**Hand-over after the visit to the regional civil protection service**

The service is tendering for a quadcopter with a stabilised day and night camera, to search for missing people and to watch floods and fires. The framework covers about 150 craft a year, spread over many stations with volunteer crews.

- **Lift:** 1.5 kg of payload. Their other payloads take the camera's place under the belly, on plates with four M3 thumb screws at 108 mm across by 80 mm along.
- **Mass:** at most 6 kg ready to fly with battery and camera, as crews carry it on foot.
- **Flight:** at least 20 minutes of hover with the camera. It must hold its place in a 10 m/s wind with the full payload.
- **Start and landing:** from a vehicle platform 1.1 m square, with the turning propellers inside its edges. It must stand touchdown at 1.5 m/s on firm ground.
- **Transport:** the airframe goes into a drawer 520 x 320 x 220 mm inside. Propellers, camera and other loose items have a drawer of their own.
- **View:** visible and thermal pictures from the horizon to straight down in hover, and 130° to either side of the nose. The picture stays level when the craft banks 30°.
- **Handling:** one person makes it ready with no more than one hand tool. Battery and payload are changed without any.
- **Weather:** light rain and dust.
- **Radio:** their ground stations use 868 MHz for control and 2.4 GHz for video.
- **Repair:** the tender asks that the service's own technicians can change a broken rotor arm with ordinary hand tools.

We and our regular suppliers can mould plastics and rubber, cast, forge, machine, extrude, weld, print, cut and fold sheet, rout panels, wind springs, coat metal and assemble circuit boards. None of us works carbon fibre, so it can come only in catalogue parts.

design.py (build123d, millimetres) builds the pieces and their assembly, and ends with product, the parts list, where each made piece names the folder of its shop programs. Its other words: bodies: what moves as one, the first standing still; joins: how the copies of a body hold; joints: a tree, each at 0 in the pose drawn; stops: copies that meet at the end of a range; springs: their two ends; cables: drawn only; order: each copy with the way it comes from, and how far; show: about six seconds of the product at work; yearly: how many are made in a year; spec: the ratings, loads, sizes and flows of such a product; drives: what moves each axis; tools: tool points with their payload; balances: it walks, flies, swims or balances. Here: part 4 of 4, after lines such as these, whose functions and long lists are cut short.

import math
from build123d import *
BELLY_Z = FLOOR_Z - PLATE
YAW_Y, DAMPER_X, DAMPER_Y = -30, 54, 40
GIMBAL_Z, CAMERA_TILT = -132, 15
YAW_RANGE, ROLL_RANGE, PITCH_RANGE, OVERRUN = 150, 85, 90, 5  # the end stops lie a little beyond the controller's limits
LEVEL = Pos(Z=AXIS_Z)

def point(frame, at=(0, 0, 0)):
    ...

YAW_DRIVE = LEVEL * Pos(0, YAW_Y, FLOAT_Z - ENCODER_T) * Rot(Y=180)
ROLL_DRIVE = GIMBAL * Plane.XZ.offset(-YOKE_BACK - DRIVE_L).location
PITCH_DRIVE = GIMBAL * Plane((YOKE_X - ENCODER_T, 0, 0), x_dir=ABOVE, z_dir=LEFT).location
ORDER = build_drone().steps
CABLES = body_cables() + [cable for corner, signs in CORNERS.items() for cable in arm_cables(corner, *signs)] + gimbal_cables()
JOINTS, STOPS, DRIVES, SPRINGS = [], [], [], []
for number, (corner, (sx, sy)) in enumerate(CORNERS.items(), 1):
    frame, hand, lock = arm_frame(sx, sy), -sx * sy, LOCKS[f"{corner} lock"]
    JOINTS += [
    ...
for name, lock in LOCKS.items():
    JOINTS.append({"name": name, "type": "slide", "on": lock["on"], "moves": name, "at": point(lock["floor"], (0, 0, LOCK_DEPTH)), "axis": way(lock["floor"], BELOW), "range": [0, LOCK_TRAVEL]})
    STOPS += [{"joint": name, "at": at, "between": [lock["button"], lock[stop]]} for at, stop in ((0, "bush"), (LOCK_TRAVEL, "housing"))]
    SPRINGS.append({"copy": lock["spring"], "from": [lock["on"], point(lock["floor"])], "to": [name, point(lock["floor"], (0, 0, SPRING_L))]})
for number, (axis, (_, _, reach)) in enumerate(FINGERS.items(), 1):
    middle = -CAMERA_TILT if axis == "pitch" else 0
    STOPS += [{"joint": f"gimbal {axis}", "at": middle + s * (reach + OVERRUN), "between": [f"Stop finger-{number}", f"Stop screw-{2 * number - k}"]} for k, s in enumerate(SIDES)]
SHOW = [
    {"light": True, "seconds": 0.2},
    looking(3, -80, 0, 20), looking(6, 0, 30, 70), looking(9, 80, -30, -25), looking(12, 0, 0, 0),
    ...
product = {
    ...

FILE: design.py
    "joints": JOINTS + [
        {"name": "gimbal yaw", "type": "hinge", "on": "frame", "moves": "yaw arm", "at": point(YAW_DRIVE), "axis": [0, 0, 1], "range": [-YAW_RANGE, YAW_RANGE]},
        {"name": "gimbal roll", "type": "hinge", "on": "yaw arm", "moves": "yoke", "at": point(ROLL_DRIVE), "axis": [0, 1, 0], "range": [-ROLL_RANGE, ROLL_RANGE]},
        {"name": "gimbal pitch", "type": "hinge", "on": "yoke", "moves": "camera", "at": point(PITCH_DRIVE), "axis": [1, 0, 0], "range": [-PITCH_RANGE - CAMERA_TILT, PITCH_RANGE - CAMERA_TILT]},
    ],
    "stops": STOPS,
    "springs": SPRINGS,
    "drives": DRIVES + [
        {"joint": "gimbal yaw", "by": ["Large stator-1", "Large magnet ring-1"], "rated": 0.1, "peak": 0.15, "speed": 100},
        {"joint": "gimbal roll", "by": ["Large stator-2", "Large magnet ring-2"], "rated": 0.1, "peak": 0.15, "speed": 100},
        {"joint": "gimbal pitch", "by": ["Small stator-1", "Small magnet ring-1"], "rated": 0.05, "peak": 0.075, "speed": 100},
    ],
    "tools": [{"on": "Lower plate-1", "at": point(LEVEL, (0, YAW_Y, BELLY_Z)), "payload_kg": 1.5}],
    "balances": True,

    # Battery, 22.2 V, 30 A in hover, 45 A with the payload and 110 A for seconds: two 8 AWG leads and the anti-spark plug, which is the isolator, to the power board and its 0.25 milliohm shunt.
    # Motor rail, 22.2 V, 4 x 27 A: an XT60 plug and two 14 AWG leads to each 40 A speed controller, and three 16 AWG phases with bullet plugs through the tube to each motor.
    # 5 V, 1.5 A, from the board, by a 2 A fuse and two contacts: autopilot, with the battery's voltage and current; it feeds the modem, the satellite receiver and the landing camera through their leads.
    # 12 V, 3 A, from the board, with a fuse at each socket: 0.25 A for the two lamps of each side, 1 A for the video transmitter, and 2.5 A on three contacts for the payload socket.
    # Payload socket: 12 V, the autopilot's commands, and video to the transmitter. One lead goes on to the gimbal controller, which takes 2 A at most.
    # Gimbal: a three-core lead from the controller to each stator, a four-core lead with 3.3 V to each encoder, and one with 12 V to the zoom camera, through the hollow shafts.
    # Camera: the zoom block passes 12 V to the sensor module, and to the converter that makes the thermal core's 5 V, 0.2 A; a second lead brings the core's video back.
    # Stop: the arming button on the receiver, or the radio's cut command, takes the signal from all four speed controllers.
    # The thin leads have two to six cores. Those of the gimbal are threaded with their contacts crimped on, which then click into keyed JST SH housings.
    "cables": CABLES,
    "order": ORDER,
    "show": SHOW,
    "spec": {"grams": 2300 + 1850 + 550, "size": [None, None, 350], "volts": 22.2,
             "loads": [{"on": f"Motor plate-{number}", "newtons": 31, "way": [0, 0, 1]} for number in (1, 3)]},
}
